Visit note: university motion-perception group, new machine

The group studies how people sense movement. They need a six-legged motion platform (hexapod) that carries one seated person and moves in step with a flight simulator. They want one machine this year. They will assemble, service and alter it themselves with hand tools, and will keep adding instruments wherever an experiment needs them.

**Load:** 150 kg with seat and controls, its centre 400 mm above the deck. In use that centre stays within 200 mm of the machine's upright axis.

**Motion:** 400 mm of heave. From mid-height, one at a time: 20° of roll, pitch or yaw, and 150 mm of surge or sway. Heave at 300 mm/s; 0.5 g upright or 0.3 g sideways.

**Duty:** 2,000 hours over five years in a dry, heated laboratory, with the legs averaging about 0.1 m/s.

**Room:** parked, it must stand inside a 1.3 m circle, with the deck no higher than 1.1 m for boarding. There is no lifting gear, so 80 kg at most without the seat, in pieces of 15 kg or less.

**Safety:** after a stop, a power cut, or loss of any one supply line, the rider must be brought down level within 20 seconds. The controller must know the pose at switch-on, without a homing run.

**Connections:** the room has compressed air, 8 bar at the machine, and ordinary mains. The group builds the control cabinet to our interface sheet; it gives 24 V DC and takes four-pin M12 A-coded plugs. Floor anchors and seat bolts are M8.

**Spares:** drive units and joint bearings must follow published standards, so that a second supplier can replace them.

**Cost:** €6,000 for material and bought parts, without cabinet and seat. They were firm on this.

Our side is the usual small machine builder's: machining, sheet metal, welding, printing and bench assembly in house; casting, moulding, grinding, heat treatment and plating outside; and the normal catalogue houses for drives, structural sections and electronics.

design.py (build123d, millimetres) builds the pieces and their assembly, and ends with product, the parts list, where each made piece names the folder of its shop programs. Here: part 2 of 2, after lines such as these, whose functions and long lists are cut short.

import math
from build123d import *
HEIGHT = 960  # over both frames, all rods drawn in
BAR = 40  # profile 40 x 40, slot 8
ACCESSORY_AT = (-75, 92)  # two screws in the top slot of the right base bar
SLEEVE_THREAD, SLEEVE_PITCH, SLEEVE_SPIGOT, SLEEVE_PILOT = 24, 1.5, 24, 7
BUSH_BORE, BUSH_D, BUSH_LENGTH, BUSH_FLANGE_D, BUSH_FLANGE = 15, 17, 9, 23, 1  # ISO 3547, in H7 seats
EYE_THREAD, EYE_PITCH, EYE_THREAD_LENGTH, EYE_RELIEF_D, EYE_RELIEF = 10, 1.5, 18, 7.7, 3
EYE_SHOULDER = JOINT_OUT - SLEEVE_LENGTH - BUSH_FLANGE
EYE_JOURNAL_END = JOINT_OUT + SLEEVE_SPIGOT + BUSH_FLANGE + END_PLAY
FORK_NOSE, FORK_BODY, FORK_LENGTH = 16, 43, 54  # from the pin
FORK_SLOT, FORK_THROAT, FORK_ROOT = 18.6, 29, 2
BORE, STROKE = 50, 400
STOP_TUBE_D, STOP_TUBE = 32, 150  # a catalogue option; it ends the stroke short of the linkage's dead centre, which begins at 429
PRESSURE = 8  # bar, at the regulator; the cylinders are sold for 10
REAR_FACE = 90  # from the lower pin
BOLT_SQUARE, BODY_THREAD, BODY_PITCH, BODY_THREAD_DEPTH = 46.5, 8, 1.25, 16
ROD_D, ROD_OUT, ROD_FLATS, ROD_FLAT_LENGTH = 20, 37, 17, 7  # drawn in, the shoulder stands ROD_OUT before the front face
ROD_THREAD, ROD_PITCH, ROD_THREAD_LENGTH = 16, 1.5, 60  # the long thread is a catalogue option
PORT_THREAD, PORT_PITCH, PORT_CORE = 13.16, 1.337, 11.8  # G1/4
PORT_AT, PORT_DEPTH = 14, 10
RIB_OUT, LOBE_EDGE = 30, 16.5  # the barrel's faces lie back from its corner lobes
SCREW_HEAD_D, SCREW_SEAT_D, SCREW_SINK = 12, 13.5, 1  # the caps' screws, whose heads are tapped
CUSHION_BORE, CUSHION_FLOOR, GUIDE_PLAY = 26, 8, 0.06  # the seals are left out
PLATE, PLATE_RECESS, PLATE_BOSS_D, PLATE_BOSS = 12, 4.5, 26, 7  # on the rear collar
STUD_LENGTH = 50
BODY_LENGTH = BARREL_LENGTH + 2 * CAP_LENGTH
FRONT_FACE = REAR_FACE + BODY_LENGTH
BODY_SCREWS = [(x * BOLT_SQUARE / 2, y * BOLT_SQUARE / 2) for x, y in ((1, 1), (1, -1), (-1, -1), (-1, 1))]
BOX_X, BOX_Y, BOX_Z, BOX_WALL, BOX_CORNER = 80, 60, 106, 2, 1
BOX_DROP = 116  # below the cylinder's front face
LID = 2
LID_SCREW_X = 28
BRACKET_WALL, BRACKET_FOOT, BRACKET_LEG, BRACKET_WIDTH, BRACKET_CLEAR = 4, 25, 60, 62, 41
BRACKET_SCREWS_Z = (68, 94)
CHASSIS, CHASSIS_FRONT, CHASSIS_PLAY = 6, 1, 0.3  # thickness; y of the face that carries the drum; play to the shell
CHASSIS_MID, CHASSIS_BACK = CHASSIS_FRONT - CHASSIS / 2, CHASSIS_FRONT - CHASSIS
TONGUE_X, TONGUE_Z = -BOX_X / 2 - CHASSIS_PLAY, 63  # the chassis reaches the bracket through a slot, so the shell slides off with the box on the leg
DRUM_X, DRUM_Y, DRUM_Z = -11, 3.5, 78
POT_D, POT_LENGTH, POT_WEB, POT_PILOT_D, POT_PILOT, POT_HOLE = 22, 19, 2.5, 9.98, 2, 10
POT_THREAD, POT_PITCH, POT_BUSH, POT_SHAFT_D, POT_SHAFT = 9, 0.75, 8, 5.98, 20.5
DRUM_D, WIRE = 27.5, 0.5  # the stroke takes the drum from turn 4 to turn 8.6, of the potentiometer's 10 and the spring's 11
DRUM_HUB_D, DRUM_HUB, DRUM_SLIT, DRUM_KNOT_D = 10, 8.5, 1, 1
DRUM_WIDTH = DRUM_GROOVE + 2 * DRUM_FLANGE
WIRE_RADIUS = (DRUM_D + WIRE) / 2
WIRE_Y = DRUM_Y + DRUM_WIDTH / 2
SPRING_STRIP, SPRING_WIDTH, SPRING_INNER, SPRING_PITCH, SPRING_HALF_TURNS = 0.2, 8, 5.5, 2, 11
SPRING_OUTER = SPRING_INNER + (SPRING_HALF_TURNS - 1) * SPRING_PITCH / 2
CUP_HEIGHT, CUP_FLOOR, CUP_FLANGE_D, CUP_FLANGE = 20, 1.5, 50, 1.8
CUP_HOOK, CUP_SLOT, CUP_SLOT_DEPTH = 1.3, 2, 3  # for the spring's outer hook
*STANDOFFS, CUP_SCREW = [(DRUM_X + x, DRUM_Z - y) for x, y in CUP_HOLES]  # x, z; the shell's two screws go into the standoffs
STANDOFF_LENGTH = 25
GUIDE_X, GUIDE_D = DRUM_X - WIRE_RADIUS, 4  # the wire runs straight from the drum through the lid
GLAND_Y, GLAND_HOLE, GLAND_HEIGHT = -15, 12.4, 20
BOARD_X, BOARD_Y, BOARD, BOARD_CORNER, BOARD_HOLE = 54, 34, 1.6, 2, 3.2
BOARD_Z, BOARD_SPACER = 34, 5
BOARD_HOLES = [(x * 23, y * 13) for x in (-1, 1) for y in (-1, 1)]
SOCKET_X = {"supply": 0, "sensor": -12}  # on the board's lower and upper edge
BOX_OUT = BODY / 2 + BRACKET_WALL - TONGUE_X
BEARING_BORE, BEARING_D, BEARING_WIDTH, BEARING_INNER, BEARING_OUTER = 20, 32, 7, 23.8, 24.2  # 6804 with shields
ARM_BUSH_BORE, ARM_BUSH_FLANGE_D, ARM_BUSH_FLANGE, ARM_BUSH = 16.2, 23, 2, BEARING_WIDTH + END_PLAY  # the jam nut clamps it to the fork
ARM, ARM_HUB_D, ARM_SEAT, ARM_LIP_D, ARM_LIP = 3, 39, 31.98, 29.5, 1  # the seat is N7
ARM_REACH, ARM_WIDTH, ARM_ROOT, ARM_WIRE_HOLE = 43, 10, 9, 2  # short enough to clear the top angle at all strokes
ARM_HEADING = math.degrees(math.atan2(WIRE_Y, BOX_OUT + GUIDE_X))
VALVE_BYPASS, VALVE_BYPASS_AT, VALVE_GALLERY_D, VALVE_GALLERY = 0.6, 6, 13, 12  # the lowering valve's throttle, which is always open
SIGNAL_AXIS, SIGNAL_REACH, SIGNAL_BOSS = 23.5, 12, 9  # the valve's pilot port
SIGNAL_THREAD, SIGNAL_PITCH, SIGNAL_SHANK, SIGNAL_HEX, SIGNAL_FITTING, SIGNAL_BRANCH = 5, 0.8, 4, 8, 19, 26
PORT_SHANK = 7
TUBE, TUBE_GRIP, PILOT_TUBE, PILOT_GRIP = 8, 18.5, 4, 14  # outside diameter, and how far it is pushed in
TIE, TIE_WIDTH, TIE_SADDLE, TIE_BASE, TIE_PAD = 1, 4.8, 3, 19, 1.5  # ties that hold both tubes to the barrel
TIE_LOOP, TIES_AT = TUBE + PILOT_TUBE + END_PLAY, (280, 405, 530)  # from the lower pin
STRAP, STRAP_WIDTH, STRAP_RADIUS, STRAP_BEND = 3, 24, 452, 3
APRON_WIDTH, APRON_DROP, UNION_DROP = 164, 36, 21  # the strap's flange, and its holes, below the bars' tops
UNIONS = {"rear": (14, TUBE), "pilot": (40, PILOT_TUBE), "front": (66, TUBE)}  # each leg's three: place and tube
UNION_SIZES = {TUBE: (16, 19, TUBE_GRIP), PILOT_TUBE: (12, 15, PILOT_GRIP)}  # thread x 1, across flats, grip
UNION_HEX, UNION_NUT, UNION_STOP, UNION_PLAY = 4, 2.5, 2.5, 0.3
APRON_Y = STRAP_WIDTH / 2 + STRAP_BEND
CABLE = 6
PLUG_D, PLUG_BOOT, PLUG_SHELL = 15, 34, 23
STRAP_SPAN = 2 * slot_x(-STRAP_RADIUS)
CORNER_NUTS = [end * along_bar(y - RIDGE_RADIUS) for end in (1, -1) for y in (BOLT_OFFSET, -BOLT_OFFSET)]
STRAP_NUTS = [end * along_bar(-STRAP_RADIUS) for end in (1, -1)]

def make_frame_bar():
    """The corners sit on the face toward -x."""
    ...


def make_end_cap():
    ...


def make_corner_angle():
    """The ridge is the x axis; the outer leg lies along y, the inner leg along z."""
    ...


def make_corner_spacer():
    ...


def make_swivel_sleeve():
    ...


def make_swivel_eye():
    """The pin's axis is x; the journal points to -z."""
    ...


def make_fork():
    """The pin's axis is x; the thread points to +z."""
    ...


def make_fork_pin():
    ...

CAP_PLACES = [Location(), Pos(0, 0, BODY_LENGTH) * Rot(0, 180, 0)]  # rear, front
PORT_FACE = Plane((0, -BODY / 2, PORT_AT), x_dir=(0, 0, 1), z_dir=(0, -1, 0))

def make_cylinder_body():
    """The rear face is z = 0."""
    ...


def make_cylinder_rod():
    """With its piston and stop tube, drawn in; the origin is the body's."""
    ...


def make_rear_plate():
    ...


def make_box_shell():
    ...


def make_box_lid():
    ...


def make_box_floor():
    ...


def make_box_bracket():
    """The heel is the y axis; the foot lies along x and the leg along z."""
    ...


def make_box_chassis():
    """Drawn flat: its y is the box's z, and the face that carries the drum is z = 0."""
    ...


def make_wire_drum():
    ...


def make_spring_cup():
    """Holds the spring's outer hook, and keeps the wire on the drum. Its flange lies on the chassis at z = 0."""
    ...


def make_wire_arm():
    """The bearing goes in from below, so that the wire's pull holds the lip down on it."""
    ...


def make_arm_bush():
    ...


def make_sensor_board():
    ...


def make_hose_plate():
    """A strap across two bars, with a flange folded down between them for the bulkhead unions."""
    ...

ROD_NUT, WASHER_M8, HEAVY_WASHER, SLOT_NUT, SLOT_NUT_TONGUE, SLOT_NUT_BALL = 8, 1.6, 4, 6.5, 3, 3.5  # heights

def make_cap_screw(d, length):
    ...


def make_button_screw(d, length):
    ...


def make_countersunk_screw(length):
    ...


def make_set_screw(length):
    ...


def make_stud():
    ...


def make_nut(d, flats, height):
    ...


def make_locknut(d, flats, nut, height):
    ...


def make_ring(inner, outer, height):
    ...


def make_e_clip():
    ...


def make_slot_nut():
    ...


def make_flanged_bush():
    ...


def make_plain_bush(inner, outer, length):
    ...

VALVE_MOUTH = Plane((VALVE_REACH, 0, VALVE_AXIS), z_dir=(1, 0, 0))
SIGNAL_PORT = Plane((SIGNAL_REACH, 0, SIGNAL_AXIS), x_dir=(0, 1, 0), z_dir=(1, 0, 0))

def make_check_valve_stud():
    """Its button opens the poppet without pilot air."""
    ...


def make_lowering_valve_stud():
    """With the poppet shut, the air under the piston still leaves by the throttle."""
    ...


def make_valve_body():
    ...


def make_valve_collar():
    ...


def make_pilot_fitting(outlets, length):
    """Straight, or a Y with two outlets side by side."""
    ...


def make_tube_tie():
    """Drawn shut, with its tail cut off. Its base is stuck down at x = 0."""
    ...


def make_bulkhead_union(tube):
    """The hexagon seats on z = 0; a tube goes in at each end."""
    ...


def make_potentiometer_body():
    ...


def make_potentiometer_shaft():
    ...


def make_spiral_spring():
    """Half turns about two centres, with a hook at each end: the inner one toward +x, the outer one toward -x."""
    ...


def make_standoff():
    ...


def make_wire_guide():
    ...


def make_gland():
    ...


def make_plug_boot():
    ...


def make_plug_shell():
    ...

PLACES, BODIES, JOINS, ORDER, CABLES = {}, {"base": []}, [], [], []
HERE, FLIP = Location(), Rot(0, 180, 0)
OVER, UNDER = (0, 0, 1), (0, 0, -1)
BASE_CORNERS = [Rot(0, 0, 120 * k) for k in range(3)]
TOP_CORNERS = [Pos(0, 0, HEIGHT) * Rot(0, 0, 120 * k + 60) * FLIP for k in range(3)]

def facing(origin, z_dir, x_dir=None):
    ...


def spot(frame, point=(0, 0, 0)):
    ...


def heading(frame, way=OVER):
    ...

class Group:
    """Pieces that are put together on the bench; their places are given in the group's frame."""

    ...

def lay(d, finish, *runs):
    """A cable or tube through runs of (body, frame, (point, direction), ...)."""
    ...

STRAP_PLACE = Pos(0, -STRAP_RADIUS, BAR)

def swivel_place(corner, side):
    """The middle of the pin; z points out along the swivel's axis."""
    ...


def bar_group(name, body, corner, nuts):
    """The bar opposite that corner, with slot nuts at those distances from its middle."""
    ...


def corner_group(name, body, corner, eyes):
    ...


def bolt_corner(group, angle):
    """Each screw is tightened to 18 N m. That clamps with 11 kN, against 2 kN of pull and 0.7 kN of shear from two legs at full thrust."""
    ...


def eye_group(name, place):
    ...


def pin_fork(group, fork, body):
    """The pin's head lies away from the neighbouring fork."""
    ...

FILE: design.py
# ---------------------------------------------------------------- Legs

BOX_PLACE = Pos(BOX_OUT, 0, FRONT_FACE - BOX_DROP)
VALVE_SWING = 45  # the valves point along the barrel, turned aside so far
WIRE_RATIO = math.degrees(1 / WIRE_RADIUS)  # degrees of the drum for each mm of stroke


class Leg:
    """Its frame has the lower pin for x axis, pointing to the neighbour, and z along the rod."""

    def __init__(self, number, corner, side):
        self.number, self.corner, self.side = number, BASE_CORNERS[corner], side
        lower = Plane(swivel_place(BASE_CORNERS[corner], side))
        upper = Plane(swivel_place(TOP_CORNERS[corner if side > 0 else corner - 1], side))
        span = upper.origin - lower.origin
        lower_pin, upper_pin = lower.z_dir.cross(span) * side, span.cross(upper.z_dir) * side
        self.length = span.length
        self.frame, self.head = facing(lower.origin, span, lower_pin), facing(upper.origin, -span, upper_pin)
        self.lower_eye = eye_group(f"lower eye {number}", facing(lower.origin, lower.z_dir, lower_pin))
        self.upper_eye = eye_group(f"upper eye {number}", facing(upper.origin, upper.z_dir, upper_pin))
        self.barrel, self.rod, self.drum, self.arm = f"barrel {number}", f"rod {number}", f"drum {number}", f"arm {number}"
        self.stroke = f"leg {number}"
        self.cylinder = Pos(0, 0, REAR_FACE) * Rot(0, 0, 90 - 90 * side)  # its ports inward
        self.rear_cap, self.front_cap = (self.cylinder * place for place in CAP_PLACES)
        self.valve = PORT_FACE.location * Rot(0, 0, -side * VALVE_SWING)  # on either cap
        self.hub = Pos(0, 0, self.length - FORK_LENGTH - ARM_BUSH) * Rot(0, 0, ARM_HEADING)

    def spin(self, move):
        """The angle between the leg's two pins, with the platform moved so."""
        lower, upper = Plane(self.lower_eye.frame), Plane(move * self.upper_eye.frame)
        span = upper.origin - lower.origin
        return lower.z_dir.cross(span).get_signed_angle(span.cross(upper.z_dir), span)


LEGS = [Leg(2 * corner + k + 1, corner, side) for corner in range(3) for k, side in enumerate((-1, 1))]


def box_group(leg):
    def front(x, z, y=CHASSIS_FRONT):
        return facing((x, y, z), (0, 1, 0), (1, 0, 0))

    def back(x, z, y=CHASSIS_BACK):
        return facing((x, y, z), (0, -1, 0), (1, 0, 0))

    box = Group(f"box {leg.number}", leg.barrel, leg.frame * BOX_PLACE)
    box.put("Box chassis", back(0, 0, CHASSIS_FRONT))

    # Draw-wire sensor. The drum, with the wire knotted in and its track still bare, is set on the shaft with the potentiometer at its ten-turn stop.
    # Turned back to the zero stop, it winds on ten turns, which cover the set screw
    pot, drum = front(DRUM_X, DRUM_Z, CHASSIS_BACK), front(DRUM_X, DRUM_Z, DRUM_Y) * Rot(0, 0, -90)
    box.put("Potentiometer", pot, 35, UNDER)
    box.put("Potentiometer shaft", pot, body=leg.drum)
    box.put("Potentiometer nut", pot * Pos(0, 0, POT_WEB), 30)
    box.put("Wire drum", drum, 25, body=leg.drum)
    box.put("Drum set screw, thread lock", drum * facing((0, POT_SHAFT_D / 2 + 5, DRUM_WIDTH / 2), (0, 1, 0)), 30, body=leg.drum)
    cup = Group(f"spring cup {leg.number}", leg.barrel, box.frame * front(DRUM_X, DRUM_Z))  # it goes on straight, with its spring slack
    cup.put("Spring cup")
    cup.put("Spiral spring", cup.frame.inverse() * box.frame * drum * Pos(0, 0, DRUM_WIDTH + DRUM_HUB) * FLIP, 25)
    box.take(cup, 30)
    for x, z in STANDOFFS:
        box.put("Standoff", front(x, z, CHASSIS_FRONT + CUP_FLANGE), 30)
    box.put("Box screw", front(*CUP_SCREW, CHASSIS_FRONT + CUP_FLANGE), 30)

    # Sensor board
    for x, z in BOARD_HOLES:
        box.put("Board spacer", back(x, BOARD_Z + z), 25)
    box.put("Sensor board", back(0, BOARD_Z, CHASSIS_BACK - BOARD_SPACER), 25)
    for x, z in BOARD_HOLES:
        box.put("Board screw", back(x, BOARD_Z + z, CHASSIS_BACK - BOARD_SPACER - BOARD), 25)

    # Lid and bracket, which stay on the leg
    lid = box.put("Box lid", Pos(0, 0, BOX_Z), 10)
    box.put("Wire guide", Pos(GUIDE_X, WIRE_Y, BOX_Z + LID), 10, join=(lid, "glue"))
    for x in (LID_SCREW_X, -LID_SCREW_X):
        box.put("Box screw", Pos(x, CHASSIS_MID, BOX_Z + LID), 15)
    box.put("Box bracket", Pos(TONGUE_X, 0, BOX_DROP + BRACKET_WALL) * FLIP, 20, (1, 0, 0))
    for z in BRACKET_SCREWS_Z:
        box.put("Bracket screw", facing((TONGUE_X - BRACKET_WALL, CHASSIS_MID, z), (-1, 0, 0)), 30)
    return box


def close_box(group, leg):
    """Shell and floor go on last, and come off again for service by four screws."""
    group.put("Box shell", BOX_PLACE, BOX_Z + 10, UNDER)
    floor = Group(f"box floor {leg.number}", leg.barrel, leg.frame * BOX_PLACE * Pos(0, 0, -LID))
    floor.put("Box floor")
    floor.put("Cable gland", Pos(0, GLAND_Y) * FLIP, 15)
    floor.put("Gland nut", Pos(0, GLAND_Y, LID), 15)
    group.take(floor, 25, UNDER)
    for x in (LID_SCREW_X, -LID_SCREW_X):
        group.put("Box screw", BOX_PLACE * Pos(x, CHASSIS_MID, -LID) * FLIP, 30)
    for x, z in STANDOFFS:
        group.put("Box screw", BOX_PLACE * facing((x, BOX_Y / 2, z), (0, 1, 0)), 15)


def valve_group(leg, valve, cap, fitting):
    group = Group(f"{valve.lower()} {leg.number}", leg.barrel, leg.frame * cap * leg.valve)
    for part in ("stud", "body", "collar"):
        group.put(f"{valve} {part}")
    group.put(fitting, SIGNAL_PORT.location, 30)
    return group


def arm_group(leg):
    group = Group(f"wire arm {leg.number}", leg.arm, leg.frame * leg.hub)
    arm = group.put("Wire arm")
    group.put("Arm bearing outer ring", HERE, 15, UNDER, join=(arm, "press"))
    inner = group.put("Arm bearing inner ring", body=leg.rod)
    group.put("Arm bush", HERE, 15, UNDER, body=leg.rod, join=(inner, "press"))
    return group


def leg_group(leg):
    group = Group(f"cylinder {leg.number}", leg.barrel, leg.frame)
    group.put("Cylinder body", leg.cylinder)
    group.put("Cylinder rod", leg.cylinder, body=leg.rod)
    group.take(valve_group(leg, "Lowering valve", leg.rear_cap, "Pilot branch"), 20)
    group.take(valve_group(leg, "Check valve", leg.front_cap, "Pilot fitting"), 20)

    # Rear fork, on a stud that sets the leg's length
    plate = REAR_FACE - PLATE
    foot = Group(f"foot {leg.number}", leg.barrel, leg.frame)
    foot.put("Rear plate", Pos(0, 0, REAR_FACE))
    foot.put("Stud", Pos(0, 0, REAR_FACE - PLATE_RECESS), 25, UNDER)
    foot.put("Rod nut", Pos(0, 0, plate - PLATE_BOSS - ROD_NUT), 55, UNDER)
    foot.put("Rod nut", Pos(0, 0, FORK_LENGTH), 40, UNDER)
    foot.put("Fork", HERE, 30, UNDER)
    group.take(foot, 15, UNDER)
    for x, y in BODY_SCREWS:
        group.put("Plate screw, thread lock", Pos(x, y, plate) * FLIP, 40)

    group.take(box_group(leg), 30, (1, 0, 0))
    for x, y in BODY_SCREWS[:2]:
        group.put("Box mounting screw", Pos(x, y, FRONT_FACE + BRACKET_WALL), 25)
    close_box(group, leg)
    group.put("Rod nut", leg.hub * Pos(0, 0, -ARM_BUSH_FLANGE - ROD_NUT), 50, body=leg.rod)
    group.take(arm_group(leg), 40)
    group.put("Fork", leg.frame.inverse() * leg.head, 30, UNDER, body=leg.rod)

    # Drawing the wire out winds the spring. It is clamped after four turns, where the sensor reads 40 per cent, and cut off: over the stroke it pulls with 1.6 to 3.3 N
    group.put("Wire stop", leg.hub * Pos(ARM_REACH, 0, ARM), 10, body=leg.arm)
    return group


def union_place(x):
    """On the hose plate's outer face; z points out of the corner, to the cabinet's hose."""
    return facing((x, APRON_Y, -UNION_DROP), (0, -1, 0), (0, 0, 1))


def hose_plate_group(number, corner):
    group = Group(f"hose plate {number}", "base", corner * STRAP_PLACE)
    group.put("Hose plate")
    for side in (1, -1):
        for x, tube in UNIONS.values():
            piece = "Bulkhead union" if tube == TUBE else "Pilot union"
            group.put(piece, union_place(side * x), 30)
            group.put(f"{piece} nut", union_place(side * x) * Pos(0, 0, -STRAP) * FLIP, 30)
    return group


# ---------------------------------------------------------------- Order of assembly

machine = Group("machine", "base", HERE)
for k, corner in enumerate(BASE_CORNERS):
    spare = ACCESSORY_AT if k == 2 else ()
    bar = bar_group(f"base bar {k + 1}", "base", corner, [*CORNER_NUTS, *STRAP_NUTS, *spare])
    for x in spare:
        bar.put("Washer", Pos(x, 0, BAR), 10)
        bar.put("Slot screw", Pos(x, 0, BAR + WASHER_M8), 20)
    machine.take(bar)
for k, corner in enumerate(BASE_CORNERS):
    machine.take(hose_plate_group(k + 1, corner), 60)
    for side in (1, -1):
        machine.put("Slot screw", corner * STRAP_PLACE * Pos(side * STRAP_SPAN / 2, 0, STRAP), 20)
    bolt_corner(machine, corner_group(f"base corner {k + 1}", "base", corner, [leg.lower_eye for leg in LEGS[2 * k : 2 * k + 2]]))

# The platform is built like the base, upside down on the bench
platform = Group("top frame", "platform", HERE)
for k, corner in enumerate(TOP_CORNERS):
    platform.take(bar_group(f"top bar {k + 1}", "platform", corner, CORNER_NUTS))
for k, corner in enumerate(TOP_CORNERS):
    bolt_corner(platform, corner_group(f"top corner {k + 1}", "platform", corner, [LEGS[(2 * k + j) % 6].upper_eye for j in (1, 2)]))

# It is set on a trestle, RAISED above its rest. Each leg is pinned below and leant on the trestle; then each rod is drawn out to its upper eye and pinned
RAISED = 120
machine.take(platform, RAISED)
for leg in LEGS:
    machine.take(leg_group(leg), 50, aside={copy: [0, 0, RAISED] for copy in platform.copies})
    pin_fork(machine, leg.frame, leg.barrel)
for leg in LEGS:
    pin_fork(machine, leg.head, leg.rod)


# ---------------------------------------------------------------- Cables; and air tubes

# How each leg's cable hangs (x, y, z) and lies on the floor (x, y); the last two points are its plug's tail and heading
CABLE_WAYS = [
    [(-275, -305, 545), (-295, -240, 440), (-285, -175, 240), (-230, -175, 65), (-180, -255), (-155, -320), (-125, -315), (-95, -275), (-65, -195)],
    [(235, -320, 535), (255, -295, 335), (260, -250, 200), (240, -195, 65), (165, -195), (80, -215), (-20, -255), (-100, -250, 19), (-180, -190), (-235, -160)],
    [(435, -45, 520), (440, 10, 335), (425, 65, 160), (390, 75, 55), (315, 25), (290, -20)],
    [(185, 375, 505), (185, 355, 265), (180, 285, 65), (225, 240), (290, 205), (325, 110), (285, 20), (225, -30), (135, 5), (100, 120), (105, 205), (140, 250),
     (195, 275)],
    [(-175, 385, 415), (-135, 305, 185), (-75, 255, 60), (-55, 175), (-90, 65), (-190, 0), (-295, 10), (-340, 80), (-350, 155), (-295, 230), (-195, 250), (-140, 190),
     (-120, 95), (-165, 20), (-250, 10), (-360, 70), (-365, 175), (-290, 245), (-210, 270), (-160, 290)],
    [(-350, -55, 440), (-360, -10, 225), (-335, 0, 75), (-295, -45), (-275, -85)],
]
LEFT = (-1, 0, 0)
SOCKET_Y = CHASSIS_BACK - BOARD_SPACER - BOARD - 2.5  # where a lead leaves its plug on the board
TUBE_FINISH, LEAD = "clear", 1.6


def pushed_in(mouth, grip, x=0):
    """A tube in the fitting whose mouth is that frame: its end, and where it has left the fitting."""
    return [(spot(mouth, (x, 0, z)), heading(mouth)) for z in (1 - grip, 3)]


def backward(points):
    return [(point, [-c for c in way]) for point, way in reversed(points)]


def lay_air(leg):
    """From the hose plate, in slack loops past the lower joint, to the rear valve; and through the ties on the barrel's inward face to the front one."""
    side, inward = leg.side, -leg.side
    rear, front = leg.rear_cap * leg.valve, leg.front_cap * leg.valve
    branch, fitting = rear * SIGNAL_PORT.location * Pos(0, 0, SIGNAL_BRANCH), front * SIGNAL_PORT.location * Pos(0, 0, SIGNAL_FITTING)

    def on_leg(*points):
        """x, distance inward from the axis, z; and the direction likewise."""
        return [((x, inward * y, z), (dx, inward * dy, dz)) for (x, y, z), (dx, dy, dz) in points]

    def to_union(name, *points):
        x, tube = UNIONS[name]
        grip = UNION_SIZES[tube][2]
        mouth = STRAP_PLACE * union_place(side * x) * FLIP * Pos(0, 0, grip + UNION_STOP)
        loop = [((side * px, y, z), (side * dx, dy, dz)) for (px, y, z), (dx, dy, dz) in points]
        return ("base", leg.corner, *loop, *backward(pushed_in(mouth, grip)))

    lay(TUBE, TUBE_FINISH, (leg.barrel, leg.frame, *pushed_in(rear * VALVE_MOUTH.location, TUBE_GRIP)), to_union("rear", ((56, -340, 195), (0, 0.3, -1)), ((34, -352, 65), (-0.5, -0.4, -1))))

    tied, tube_x, pilot_x = RIB_OUT + TIE_SADDLE + TIE_LOOP / 2, -PILOT_TUBE / 2, TUBE / 2
    low, high = TIES_AT[0] - TIE_WIDTH, TIES_AT[-1] + TIE_WIDTH
    slot = on_leg(((-34, 42, 660), (0.3, -0.1, -1)), ((tube_x, tied, high), UNDER), ((tube_x, tied, low), UNDER), ((-14, 50, 195), (0, 0.7, -1)))
    lay(TUBE, TUBE_FINISH, (leg.barrel, leg.frame, *pushed_in(front * VALVE_MOUTH.location, TUBE_GRIP), *slot), to_union("front", ((77, -330, 185), (-0.15, 0.3, -1)), ((66, -344, 62), (0, -0.55, -1))))

    # The pilot line feeds the rear valve's branch, and goes on beside the front valve's tube
    lay(PILOT_TUBE, TUBE_FINISH, (leg.barrel, leg.frame, *pushed_in(branch, PILOT_GRIP, -side * SIGNAL_BOSS / 2)), to_union("pilot", ((66, -348, 160), (0, 0.2, -1)), ((50, -352, 65), (-0.3, -0.4, -1))))
    beside = on_leg(((30, 52, 175), (-0.35, -0.1, 1)), ((pilot_x, tied, low), OVER), ((pilot_x, tied, high), OVER), ((-9, 48, 605), (-0.3, 0.15, 1)), ((-34, 54, 665), (-0.4, 0.1, 1)))
    lay(PILOT_TUBE, TUBE_FINISH, (leg.barrel, leg.frame, *pushed_in(branch, PILOT_GRIP, side * SIGNAL_BOSS / 2), *beside, *backward(pushed_in(fitting, PILOT_GRIP))))
    for z in TIES_AT:
        machine.put("Tube tie", leg.frame * facing((0, inward * RIB_OUT, z), OVER, (0, inward, 0)), 10, (1, 0, 0), leg.barrel, (f"Cylinder body-{leg.number}", "glue"))


def lay_leads(leg):
    box = leg.frame * BOX_PLACE
    top, low = BOARD_Z + BOARD_Y / 2, BOARD_Z - BOARD_Y / 2
    lay(LEAD, "black rubber", (leg.barrel, box, ((SOCKET_X["sensor"], SOCKET_Y, top), OVER), ((DRUM_X - POT_D / 2 - 3, SOCKET_Y, DRUM_Z - 1), OVER)))

    # Draw wire
    drum, guide = box * Pos(DRUM_X, WIRE_Y, DRUM_Z), box * Pos(GUIDE_X, WIRE_Y, BOX_Z)
    lay(WIRE, "stainless steel", (leg.drum, drum, ((0, 0, -WIRE_RADIUS), LEFT)), (leg.barrel, drum, ((-WIRE_RADIUS, 0, 0), OVER)),
        (leg.barrel, guide, ((0, 0, LID / 2), OVER), ((0, 0, 2 * LID), OVER)), (leg.arm, leg.frame * leg.hub, *[((ARM_REACH, 0, z), OVER) for z in (0, ARM + 8)]))

    # Leg cable
    *way, tail, tip = CABLE_WAYS[leg.number - 1]
    plug = facing((*tail, PLUG_D / 2), (tip[0] - tail[0], tip[1] - tail[1], 0))
    machine.put("Plug boot", plug, 30, heading(plug.inverse()))
    machine.put("Plug shell", plug)
    gland = [((SOCKET_X["supply"], GLAND_Y, z), UNDER) for z in (low, -LID - GLAND_HEIGHT)]
    points = [Vector(spot(box, gland[1][0])), *[Vector(*point, CABLE / 2) if len(point) == 2 else Vector(point) for point in way], plug.position]
    free = []
    for before, point, after in zip(points, points[1:], points[2:]):
        course = (point - before).normalized() + (after - point).normalized()
        free.append((tuple(point), (course.X, course.Y, course.Z if point.Z > CABLE else 0)))
    hanging = sum(point[2] > 400 for point, _ in free)
    lay(CABLE, "#a39d92 plastic", (leg.barrel, box, *gland), (leg.barrel, HERE, *free[:hanging]), ("base", HERE, *free[hanging:]), ("base", plug, ((0, 0, 0), OVER), ((0, 0, 16), OVER)))


for leg in LEGS:
    lay_air(leg)
    lay_leads(leg)

ORDER += machine.steps


def strokes(surge=0, sway=0, heave=0, roll=0, pitch=0, yaw=0):
    """What each leg must do for that pose of the platform; its wire arm turns back by what the rod spins."""
    move, values = Pos(sway, surge, HEIGHT + heave) * Rot(pitch, roll, yaw) * Pos(0, 0, -HEIGHT), {}
    for leg in LEGS:
        values[f"{leg.stroke}.slide"] = round(((move * leg.head).position - leg.frame.position).length - leg.length, 1) or 0
        values[f"arm swivel {leg.number}"] = round(leg.spin(HERE) - leg.spin(move), 1) or 0
    return values


def hinge(name, on, moves, frame, axis, **more):
    return {"name": name, "type": "hinge", "on": on, "moves": moves, "at": spot(frame), "axis": heading(frame, axis), **more}


def leg_joints(leg):
    n, pin = leg.number, (1, 0, 0)
    # Swivels and pins only follow the legs, so they have no range here; a leg stands 31 to 95 degrees from its swivel's axis, and could go to 120
    return [
        hinge(f"lower swivel {n}", "base", leg.lower_eye.body, leg.lower_eye.frame, OVER),
        hinge(f"lower pin {n}", leg.lower_eye.body, leg.barrel, leg.frame, pin),
        hinge(leg.stroke, leg.barrel, leg.rod, leg.frame, OVER, type="turn-slide", range={"slide": [0, STROKE]}),
        hinge(f"arm swivel {n}", leg.rod, leg.arm, leg.frame * leg.hub, OVER, holds_by="load"),  # the draw wire's pull
        hinge(f"upper pin {n}", leg.rod, leg.upper_eye.body, leg.head, pin),
        hinge(f"sensor {n}", leg.barrel, leg.drum, leg.frame * BOX_PLACE * Pos(DRUM_X, DRUM_Y, DRUM_Z), (0, 1, 0)),  # it has ten turns, not endless ones
    ]


def made(folder, material, finish, **more):
    return {"folder": folder, "material": material, "finish": finish, **more}


def bought(name, material, finish, grams, *threads, **more):
    return {"bought": name, "material": material, "finish": finish, "grams": grams, **({"threads": list(threads)} if threads else {}), **more}


def thread(male, d, pitch, start, end, frame=HERE):
    return {"male": male, "d": d, "pitch": pitch, "from": spot(frame, (0, 0, start)), "to": spot(frame, (0, 0, end))}


if __name__ == "__main__":
    def copies(piece, shape):
        return [place * shape for place in PLACES[piece]]

    assembly = Compound(children=[
        *copies("Frame bar", make_frame_bar()),  # Frame bar
        *copies("End cap", make_end_cap()),  # End cap
        *copies("Slot nut", make_slot_nut()),  # Slot nut
        *copies("Slot screw", make_button_screw(8, 12)),  # Slot screw
        *copies("Corner angle", make_corner_angle()),  # Corner angle
        *copies("Corner spacer", make_corner_spacer()),  # Corner spacer
        *copies("Washer", make_ring(8.4, 16, WASHER_M8)),  # Washer
        *copies("Corner screw, thread lock", make_cap_screw(8, 50)),  # Corner screw, thread lock
        *copies("Swivel sleeve", make_swivel_sleeve()),  # Swivel sleeve
        *copies("Sleeve nut, thread lock", make_nut(SLEEVE_THREAD, 36, 12)),  # Sleeve nut, thread lock
        *copies("Flanged bush", make_flanged_bush()),  # Flanged bush
        *copies("Swivel eye", make_swivel_eye()),  # Swivel eye
        *copies("Swivel washer", make_ring(10.5, 25, HEAVY_WASHER)),  # Swivel washer
        *copies("Locknut", make_locknut(EYE_THREAD, 16, 8.4, 11.4)),  # Locknut
        *copies("Fork", make_fork()),  # Fork
        *copies("Fork pin", make_fork_pin()),  # Fork pin
        *copies("Pin clip", make_e_clip()),  # Pin clip
        *copies("Cylinder body", make_cylinder_body()),  # Cylinder body
        *copies("Cylinder rod", make_cylinder_rod()),  # Cylinder rod
        *copies("Rear plate", make_rear_plate()),  # Rear plate
        *copies("Plate screw, thread lock", make_cap_screw(8, 25)),  # Plate screw, thread lock
        *copies("Stud", make_stud()),  # Stud
        *copies("Rod nut", make_nut(ROD_THREAD, 24, ROD_NUT)),  # Rod nut
        *copies("Check valve stud", make_check_valve_stud()),  # Check valve stud
        *copies("Check valve body", make_valve_body()),  # Check valve body
        *copies("Check valve collar", make_valve_collar()),  # Check valve collar
        *copies("Lowering valve stud", make_lowering_valve_stud()),  # Lowering valve stud
        *copies("Lowering valve body", make_valve_body()),  # Lowering valve body
        *copies("Lowering valve collar", make_valve_collar()),  # Lowering valve collar
        *copies("Tube tie", make_tube_tie()),  # Tube tie
        *copies("Pilot fitting", make_pilot_fitting(1, SIGNAL_FITTING)),  # Pilot fitting
        *copies("Pilot branch", make_pilot_fitting(2, SIGNAL_BRANCH)),  # Pilot branch
        *copies("Box shell", make_box_shell()),  # Box shell
        *copies("Box lid", make_box_lid()),  # Box lid
        *copies("Box floor", make_box_floor()),  # Box floor
        *copies("Box chassis", make_box_chassis()),  # Box chassis
        *copies("Box bracket", make_box_bracket()),  # Box bracket
        *copies("Box screw", make_button_screw(3, 8)),  # Box screw
        *copies("Bracket screw", make_countersunk_screw(10)),  # Bracket screw
        *copies("Box mounting screw", make_button_screw(8, 16)),  # Box mounting screw
        *copies("Potentiometer", make_potentiometer_body()),  # Potentiometer
        *copies("Potentiometer shaft", make_potentiometer_shaft()),  # Potentiometer shaft
        *copies("Potentiometer nut", make_nut(POT_THREAD, 12, 2.4)),  # Potentiometer nut
        *copies("Wire drum", make_wire_drum()),  # Wire drum
        *copies("Drum set screw, thread lock", make_set_screw(5)),  # Drum set screw, thread lock
        *copies("Spiral spring", make_spiral_spring()),  # Spiral spring
        *copies("Spring cup", make_spring_cup()),  # Spring cup
        *copies("Standoff", make_standoff()),  # Standoff
        *copies("Wire guide", make_wire_guide()),  # Wire guide
        *copies("Wire arm", make_wire_arm()),  # Wire arm
        *copies("Arm bush", make_arm_bush()),  # Arm bush
        *copies("Arm bearing inner ring", make_ring(BEARING_BORE, BEARING_INNER, BEARING_WIDTH)),  # Arm bearing inner ring
        *copies("Arm bearing outer ring", make_plain_bush(BEARING_OUTER, BEARING_D, BEARING_WIDTH)),  # Arm bearing outer ring
        *copies("Wire stop", make_ring(WIRE + 0.1, 6, 8)),  # Wire stop
        *copies("Sensor board", make_sensor_board()),  # Sensor board
        *copies("Board spacer", make_ring(BOARD_HOLE, 6, BOARD_SPACER)),  # Board spacer
        *copies("Board screw", make_button_screw(3, 12)),  # Board screw
        *copies("Cable gland", make_gland()),  # Cable gland
        *copies("Gland nut", make_nut(12, 17, 5)),  # Gland nut
        *copies("Plug boot", make_plug_boot()),  # Plug boot
        *copies("Plug shell", make_plug_shell()),  # Plug shell
        *copies("Hose plate", make_hose_plate()),  # Hose plate
        *copies("Bulkhead union", make_bulkhead_union(TUBE)),  # Bulkhead union
        *copies("Bulkhead union nut", make_nut(*UNION_SIZES[TUBE][:2], UNION_NUT)),  # Bulkhead union nut
        *copies("Pilot union", make_bulkhead_union(PILOT_TUBE)),  # Pilot union
        *copies("Pilot union nut", make_nut(*UNION_SIZES[PILOT_TUBE][:2], UNION_NUT)),  # Pilot union nut
    ])

    PORT = thread(True, PORT_THREAD, PORT_PITCH, 0, -PORT_SHANK)
    SIGNAL = thread(True, SIGNAL_THREAD, SIGNAL_PITCH, 0, -SIGNAL_SHANK)
    SIGNAL_SEAT = thread(False, SIGNAL_THREAD, SIGNAL_PITCH, 0, -SIGNAL_SHANK - 2, SIGNAL_PORT.location)
    CYLINDER = f"ISO 15552 air cylinder {BORE} x {STROKE}, stop tube {STOP_TUBE}, rod thread {ROD_THREAD_LENGTH} long, adjustable cushions, 10 bar"
    CYLINDER_THREADS = [*[thread(False, BODY_THREAD, BODY_PITCH, SCREW_SINK, BODY_THREAD_DEPTH, cap * Pos(x, y)) for cap in CAP_PLACES for x, y in BODY_SCREWS],
                        *[thread(False, PORT_THREAD, PORT_PITCH, 0, -PORT_DEPTH, cap * PORT_FACE.location) for cap in CAP_PLACES]]
    CHECK_VALVE = "pilot-operated check valve G1/4 with manual release, banjo, 8 mm push-in, pilot port M5, 600 l/min, 10 bar"
    LOWERING_VALVE = f"pilot-operated check valve G1/4 with {VALVE_BYPASS} mm bypass throttle, banjo, 8 mm push-in, pilot port M5, 600 l/min, 10 bar"
    POTENTIOMETER = "hybrid-track servo potentiometer 10k, 10 turns, 22 mm, shaft 6, bush M9 x 0.75, 20 million turns"
    PLUG = "moulded cordset plug M12 A, 4 pins, 4 A"
    THRUST = PRESSURE / 10 * math.pi * BORE**2 / 4
    SWIVEL_BUSHES = (-EYE_SHOULDER - BUSH_LENGTH / 2, -EYE_JOURNAL_END + BUSH_LENGTH / 2)  # each journal runs in two
    OUTER_HOOK, INNER_HOOK = (-SPRING_OUTER - CUP_HOOK / 2, 0, SPRING_WIDTH / 2), (DRUM_HUB_D / 2 - 1, 0, SPRING_WIDTH / 2)
    MID = 230  # heave at half stroke

    product = {
        "name": "Pneumatic hexapod motion simulator platform",
        "yearly": 1,
        "pieces": {
            "Frame bar": made("frame_bar", "aluminium 6063-T6", "anodised aluminium"),
            "Corner angle": made("corner_angle", "aluminium 6061-T6", "aluminium"),
            "Corner spacer": made("corner_spacer", "aluminium 6061-T6", "aluminium"),
            "Swivel sleeve": made("swivel_sleeve", "free-cutting steel 11SMnPb30", "zinc steel", threads=[thread(True, SLEEVE_THREAD, SLEEVE_PITCH, -SLEEVE_SPIGOT, -SLEEVE_PILOT)]),
            "Swivel eye": made("swivel_eye", "alloy steel 42CrMo4", "zinc steel"),
            "Fork": made("fork", "steel C45", "zinc steel", threads=[thread(False, ROD_THREAD, ROD_PITCH, FORK_LENGTH, FORK_THROAT)]),
            "Fork pin": made("fork_pin", "case-hardening steel 16MnCr5", "steel"),
            "Rear plate": made("rear_plate", "steel C45", "zinc steel", threads=[thread(False, ROD_THREAD, ROD_PITCH, -PLATE - PLATE_BOSS, -PLATE_RECESS)]),
            "Box shell": made("box_shell", "aluminium 6063-T6", "aluminium"),
            "Box lid": made("box_lid", "aluminium 5052-H32", "aluminium"),
            "Box floor": made("box_floor", "aluminium 5052-H32", "aluminium"),
            "Box bracket": made("box_bracket", "aluminium 6061-T6", "aluminium"),
            "Box chassis": made("box_chassis", "aluminium 6061-T6", "aluminium"),
            "Wire drum": made("wire_drum", "aluminium 6061-T6", "aluminium"),
            "Spring cup": made("spring_cup", "aluminium 6061-T6", "aluminium"),
            "Wire arm": made("wire_arm", "aluminium 6061-T6", "aluminium"),
            "Arm bush": made("arm_bush", "free-cutting steel 11SMnPb30", "zinc steel"),
            "Sensor board": made("sensor_board", "FR4", "green plastic"),
            "Hose plate": made("hose_plate", "aluminium 5052-H32", "aluminium"),
            "End cap": bought("end cap for profile 40 x 40, slot 8, nylon", "PA6", "black plastic", 8),
            "Slot nut": bought("slot nut for profile 40, slot 8, M8, heavy, with sprung ball, steel", "steel", "zinc steel", 17, thread(False, 8, 1.25, SLOT_NUT_TONGUE, -SLOT_NUT)),
            "Washer": {"bought": "ISO7089 M8"},
            "Corner screw, thread lock": {"bought": "ISO4762 M8x50", "finish": "zinc steel"},
            "Slot screw": {"bought": "ISO7380 M8x12", "finish": "zinc steel"},
            "Sleeve nut, thread lock": {"bought": "ISO4035 M24x1.5"},
            "Flanged bush": bought("flanged composite bush 15 x 17 x 9, flange 23", "steel", "grey steel", 5),
            "Swivel washer": bought("heavy washer DIN 7349, 10.5 x 25 x 4", "steel", "zinc steel", 12.7),
            "Locknut": {"bought": "ISO7040 M10"},
            "Pin clip": {"bought": "DIN6799 12"},
            "Stud": bought("threaded stud M16 x 1.5 x 50, 8.8", "steel", "zinc steel", 70, thread(True, ROD_THREAD, ROD_PITCH, 0, -STUD_LENGTH)),
            "Rod nut": {"bought": "ISO4035 M16x1.5"},
            "Plate screw, thread lock": {"bought": "ISO4762 M8x25", "finish": "zinc steel"},

            "Cylinder body": bought(CYLINDER, "aluminium", "anodised aluminium", 2485, *CYLINDER_THREADS),
            "Cylinder rod": bought(CYLINDER, "chromed steel C45", "chrome", 1940, thread(True, ROD_THREAD, ROD_PITCH, BODY_LENGTH + ROD_OUT, BODY_LENGTH + ROD_OUT + ROD_THREAD_LENGTH)),
            "Check valve stud": bought(CHECK_VALVE, "brass", "nickel", 28, PORT),
            "Check valve body": bought(CHECK_VALVE, "PBT-GF30", "black plastic", 10, SIGNAL_SEAT),
            "Check valve collar": bought(CHECK_VALVE, "acetal (POM)", "#1d2a78 plastic", 0.4),
            "Lowering valve stud": bought(LOWERING_VALVE, "brass", "nickel", 28, PORT),
            "Lowering valve body": bought(LOWERING_VALVE, "PBT-GF30", "black plastic", 10, SIGNAL_SEAT),
            "Lowering valve collar": bought(LOWERING_VALVE, "acetal (POM)", "#1d2a78 plastic", 0.4),
            "Tube tie": bought("cable tie 4.8 on a self-adhesive base 19 x 19, nylon", "PA6", "white plastic", 0.9),
            "Pilot fitting": bought("miniature push-in fitting M5, 4 mm tube, hexagon 8, 10 bar", "PBT-GF30", "black plastic", 3, SIGNAL),
            "Pilot branch": bought("miniature push-in Y fitting M5, two 4 mm tubes, swivelling, 10 bar", "PBT-GF30", "black plastic", 6, SIGNAL),
            "Box mounting screw": {"bought": "ISO7380 M8x16", "finish": "zinc steel"},
            "Bracket screw": {"bought": "ISO10642 M3x10", "finish": "zinc steel"},
            "Box screw": {"bought": "ISO7380 M3x8", "finish": "zinc steel"},
            "Potentiometer": bought(POTENTIOMETER, "PBT-GF30", "blue plastic", 16, thread(True, POT_THREAD, POT_PITCH, POT_PILOT, POT_BUSH)),
            "Potentiometer shaft": bought(POTENTIOMETER, "stainless steel", "stainless steel", 5),
            "Potentiometer nut": bought("panel nut M9 x 0.75", "brass", "nickel", 1.2, thread(False, POT_THREAD, POT_PITCH, 0, 2.4)),
            "Drum set screw, thread lock": {"bought": "ISO4026 M3x5"},
            "Spiral spring": bought("spiral power spring 8 x 0.2, 60 N mm, 11 turns", "stainless spring steel 301", "stainless steel", 4.7, flexible=True),
            "Standoff": bought("brass standoff M3 x 25, male and female", "brass", "brass", 5.3, thread(True, 3, 0.5, 0, -6), thread(False, 3, 0.5, STANDOFF_LENGTH, STANDOFF_LENGTH - 8)),
            "Wire guide": bought("ceramic wire eyelet 1.5 x 4, flanged", "ceramic", "white ceramic", 0.2),
            "Arm bearing inner ring": {"bought": "BEARING 6804"},
            "Arm bearing outer ring": {"bought": "BEARING 6804"},
            "Wire stop": bought("screw nipple 6 x 8 for wire rope", "brass", "brass", 1.8),
            "Board spacer": bought("aluminium round spacer M3 x 5, plain, outside 6", "aluminium", "aluminium", 0.3),
            "Board screw": {"bought": "ISO7380 M3x12", "finish": "zinc steel"},
            "Cable gland": bought("nylon cable gland M12 x 1.5 for 3 to 6.5 mm", "PA6", "black plastic", 3.5, thread(True, 12, 1.5, 0, -7)),
            "Gland nut": bought("gland locknut M12 x 1.5, nylon", "PA6", "black plastic", 0.7, thread(False, 12, 1.5, 0, 5)),
            "Plug boot": bought(PLUG, "PVC", "black plastic", 4),
            "Plug shell": bought(PLUG, "brass", "brass", 18),
            "Bulkhead union": bought("push-in bulkhead union M16 x 1, 8 mm tubes, 10 bar", "brass", "nickel", 38, thread(True, 16, 1, 0, -TUBE_GRIP)),
            "Bulkhead union nut": bought("hex lock nut M16x1, 19 across flats, 2.5 high", "brass", "nickel", 2.6, thread(False, 16, 1, 0, UNION_NUT)),
            "Pilot union": bought("push-in bulkhead union M12 x 1, 4 mm tubes, 10 bar", "brass", "nickel", 20, thread(True, 12, 1, 0, -PILOT_GRIP)),
            "Pilot union nut": bought("hex lock nut M12x1, 15 across flats, 2.5 high", "brass", "nickel", 1.9, thread(False, 12, 1, 0, UNION_NUT)),
        },
        "bodies": BODIES,
        "joins": JOINS,
        "joints": [*[joint for leg in LEGS for joint in leg_joints(leg)], hinge("upper swivel 1", LEGS[0].upper_eye.body, "platform", LEGS[0].upper_eye.frame, OVER)],
        # The other five upper swivels are the same hinge; each closes its leg's loop at its two bushes
        "loops": [{"between": [leg.upper_eye.body, "platform"], "at": spot(leg.upper_eye.frame, (0, 0, z)), "axis": heading(leg.upper_eye.frame)} for leg in LEGS[1:] for z in SWIVEL_BUSHES],
        "stops": [{"joint": f"{leg.stroke}.slide", "at": at, "between": [f"Cylinder rod-{leg.number}", f"Cylinder body-{leg.number}"]} for leg in LEGS for at in (0, STROKE)],
        "couples": [{"follows": f"sensor {leg.number}", "drive": f"{leg.stroke}.slide", "ratio": WIRE_RATIO, "cable": True} for leg in LEGS],
        "springs": [{"copy": f"Spiral spring-{leg.number}", "from": [leg.barrel, spot(place, OUTER_HOOK)], "to": [leg.drum, spot(place, INNER_HOOK)]} for leg, place in zip(LEGS, PLACES["Spiral spring"])],
        # Peak is the push at the regulator's pressure, rated is that less the seals' friction; the pull is 16 per cent less
        # Working envelope, for 150 kg with its centre 400 over the deck: that centre within 200 of the upright axis, 20 degrees of tilt and of yaw, the whole heave,
        # and 0.3 g sideways or 0.5 g upright. In it a leg pushes 1340 N and pulls 850 N at most. The controller commands nothing outside it, and stops if the platform leaves it.
        # At rest the legs hold the load in every pose between their stops: 1490 N of push and 1120 N of pull at most, against 1571 and 1319
        "drives": [{"joint": f"{leg.stroke}.slide", "by": [f"Cylinder body-{leg.number}", f"Cylinder rod-{leg.number}"], "rated": round(0.9 * THRUST), "peak": round(THRUST), "speed": 300} for leg in LEGS],
        # Rider and seat: the seat would bridge all three top bars, and its load is put at their middle
        # Empty, it stands free, as drawn. For a rider, six M8 anchors go through the base bars' holes: at the farthest pose and 0.5 g the worst one takes 1.1 kN
        "tools": [{"on": "Frame bar-4", "at": [0, 0, HEIGHT], "payload_kg": 150}],
        "carries": [{"on": ["Frame bar-4", "Frame bar-5", "Frame bar-6"], "newtons": 1500}],
        # The cabinet, with its hoses, is left out: it holds the 24 V 5 A supply, the controller, the stop button, the air preparation, the stop valve and its reserve, and for each leg
        # a proportional 5/3 valve (350 l/min, shut without current) with its silencers, two pressure sensors and two non-return valves.
        # Rails: 24 V, 4 mA a leg, fused at 0.1 A, by the grey four-core cable to J1; 5 V 1 mA from U1 on each sensor board, by J2 to the potentiometer.
        # Air at 8 bar: receiver, lockable shut-off, filter, dryer, regulator, and a soft-start and dump valve (24 V), whose rail feeds the six valves and the pilot lines.
        # Reserve: 25 l, filled ahead of the dump valve through a non-return valve, with a drain cock and a pressure switch that bars the start below 7.5 bar. By a 6 bar regulator
        # and the stop valve (3/2, 24 V, open without current) it feeds each front line through a 1 mm throttle and a non-return valve. Each rear line has one into the dump valve's rail.
        # Each leg's two 8 mm tubes come from its valve, and its 4 mm tube from the pilot line, by the unions on the hose plate. Its two chambers work about a mean of 4 bar.
        # Length: J1 gives back the wiper's voltage and the 5 V that it is a share of: 40 to 86 per cent over the stroke, read at 16 bits.
        # A broken core, wiper or draw wire reads under 15 or over 96 per cent.
        # Stop: the button, lost current, such a reading, lost pressure in the supply or a line, or 15 mm of following error cuts all valves' 24 V. Pilot and rear lines vent.
        # The reserve's air passes the check valves, which need no pilot that way, and draws every rod in with 990 N, while the lowering valves' throttles hold it to about 30 mm/s.
        # From any pose the platform is home and level in 16 s, for 1.3 bar of the reserve. A burst rear tube leaves the throttle in the way; a burst front tube, the air shut in.
        # Parked, that pull keeps each piston on its rear cap; 150 kg on the frame's farthest tip lifts a leg with 320 N. There is no brake or fan.
        # Service: with the platform home and the hoses off, the rear chambers are empty, and the button on each check valve empties the front one.
        # The 8 and 4 mm runs are polyurethane air tubes, and the 0.5 mm runs the sensors' wires, whose turns on the drum are left out
        "cables": CABLES,
        "order": ORDER,
        "show": [
            {"move": strokes(heave=MID), "seconds": 0.9},
            {"move": strokes(heave=MID + 20, pitch=16, surge=80), "seconds": 0.7},
            {"move": strokes(heave=MID, roll=18, sway=-45), "seconds": 0.9},
            {"move": strokes(heave=MID, roll=-13, sway=30, yaw=12), "seconds": 1.4},
            {"move": strokes(heave=MID, pitch=-13, surge=-50, yaw=-12), "seconds": 1.2},
            {"move": strokes(), "seconds": 1.3},
        ],
        "spec": {
            "grams": 64000,
            "volts": 24,
            "watts": 80,  # with the cabinet's valves
            "loads": [{"in": "Cylinder body-1", "bar": 10}],
            # From the end of a leg's tube, through its piloted lowering valve and the port, into the cap
            "flows": [{"of": "air", "bar": PRESSURE, "in": spot(PLACES["Lowering valve body"][0] * VALVE_MOUTH.location, (0, 0, -TUBE_GRIP / 2)),
                       "out": spot(PLACES["Cylinder body"][0], (0, -CUSHION_BORE / 2 - 1, PORT_AT)), "bore": 5}],
        },
    }
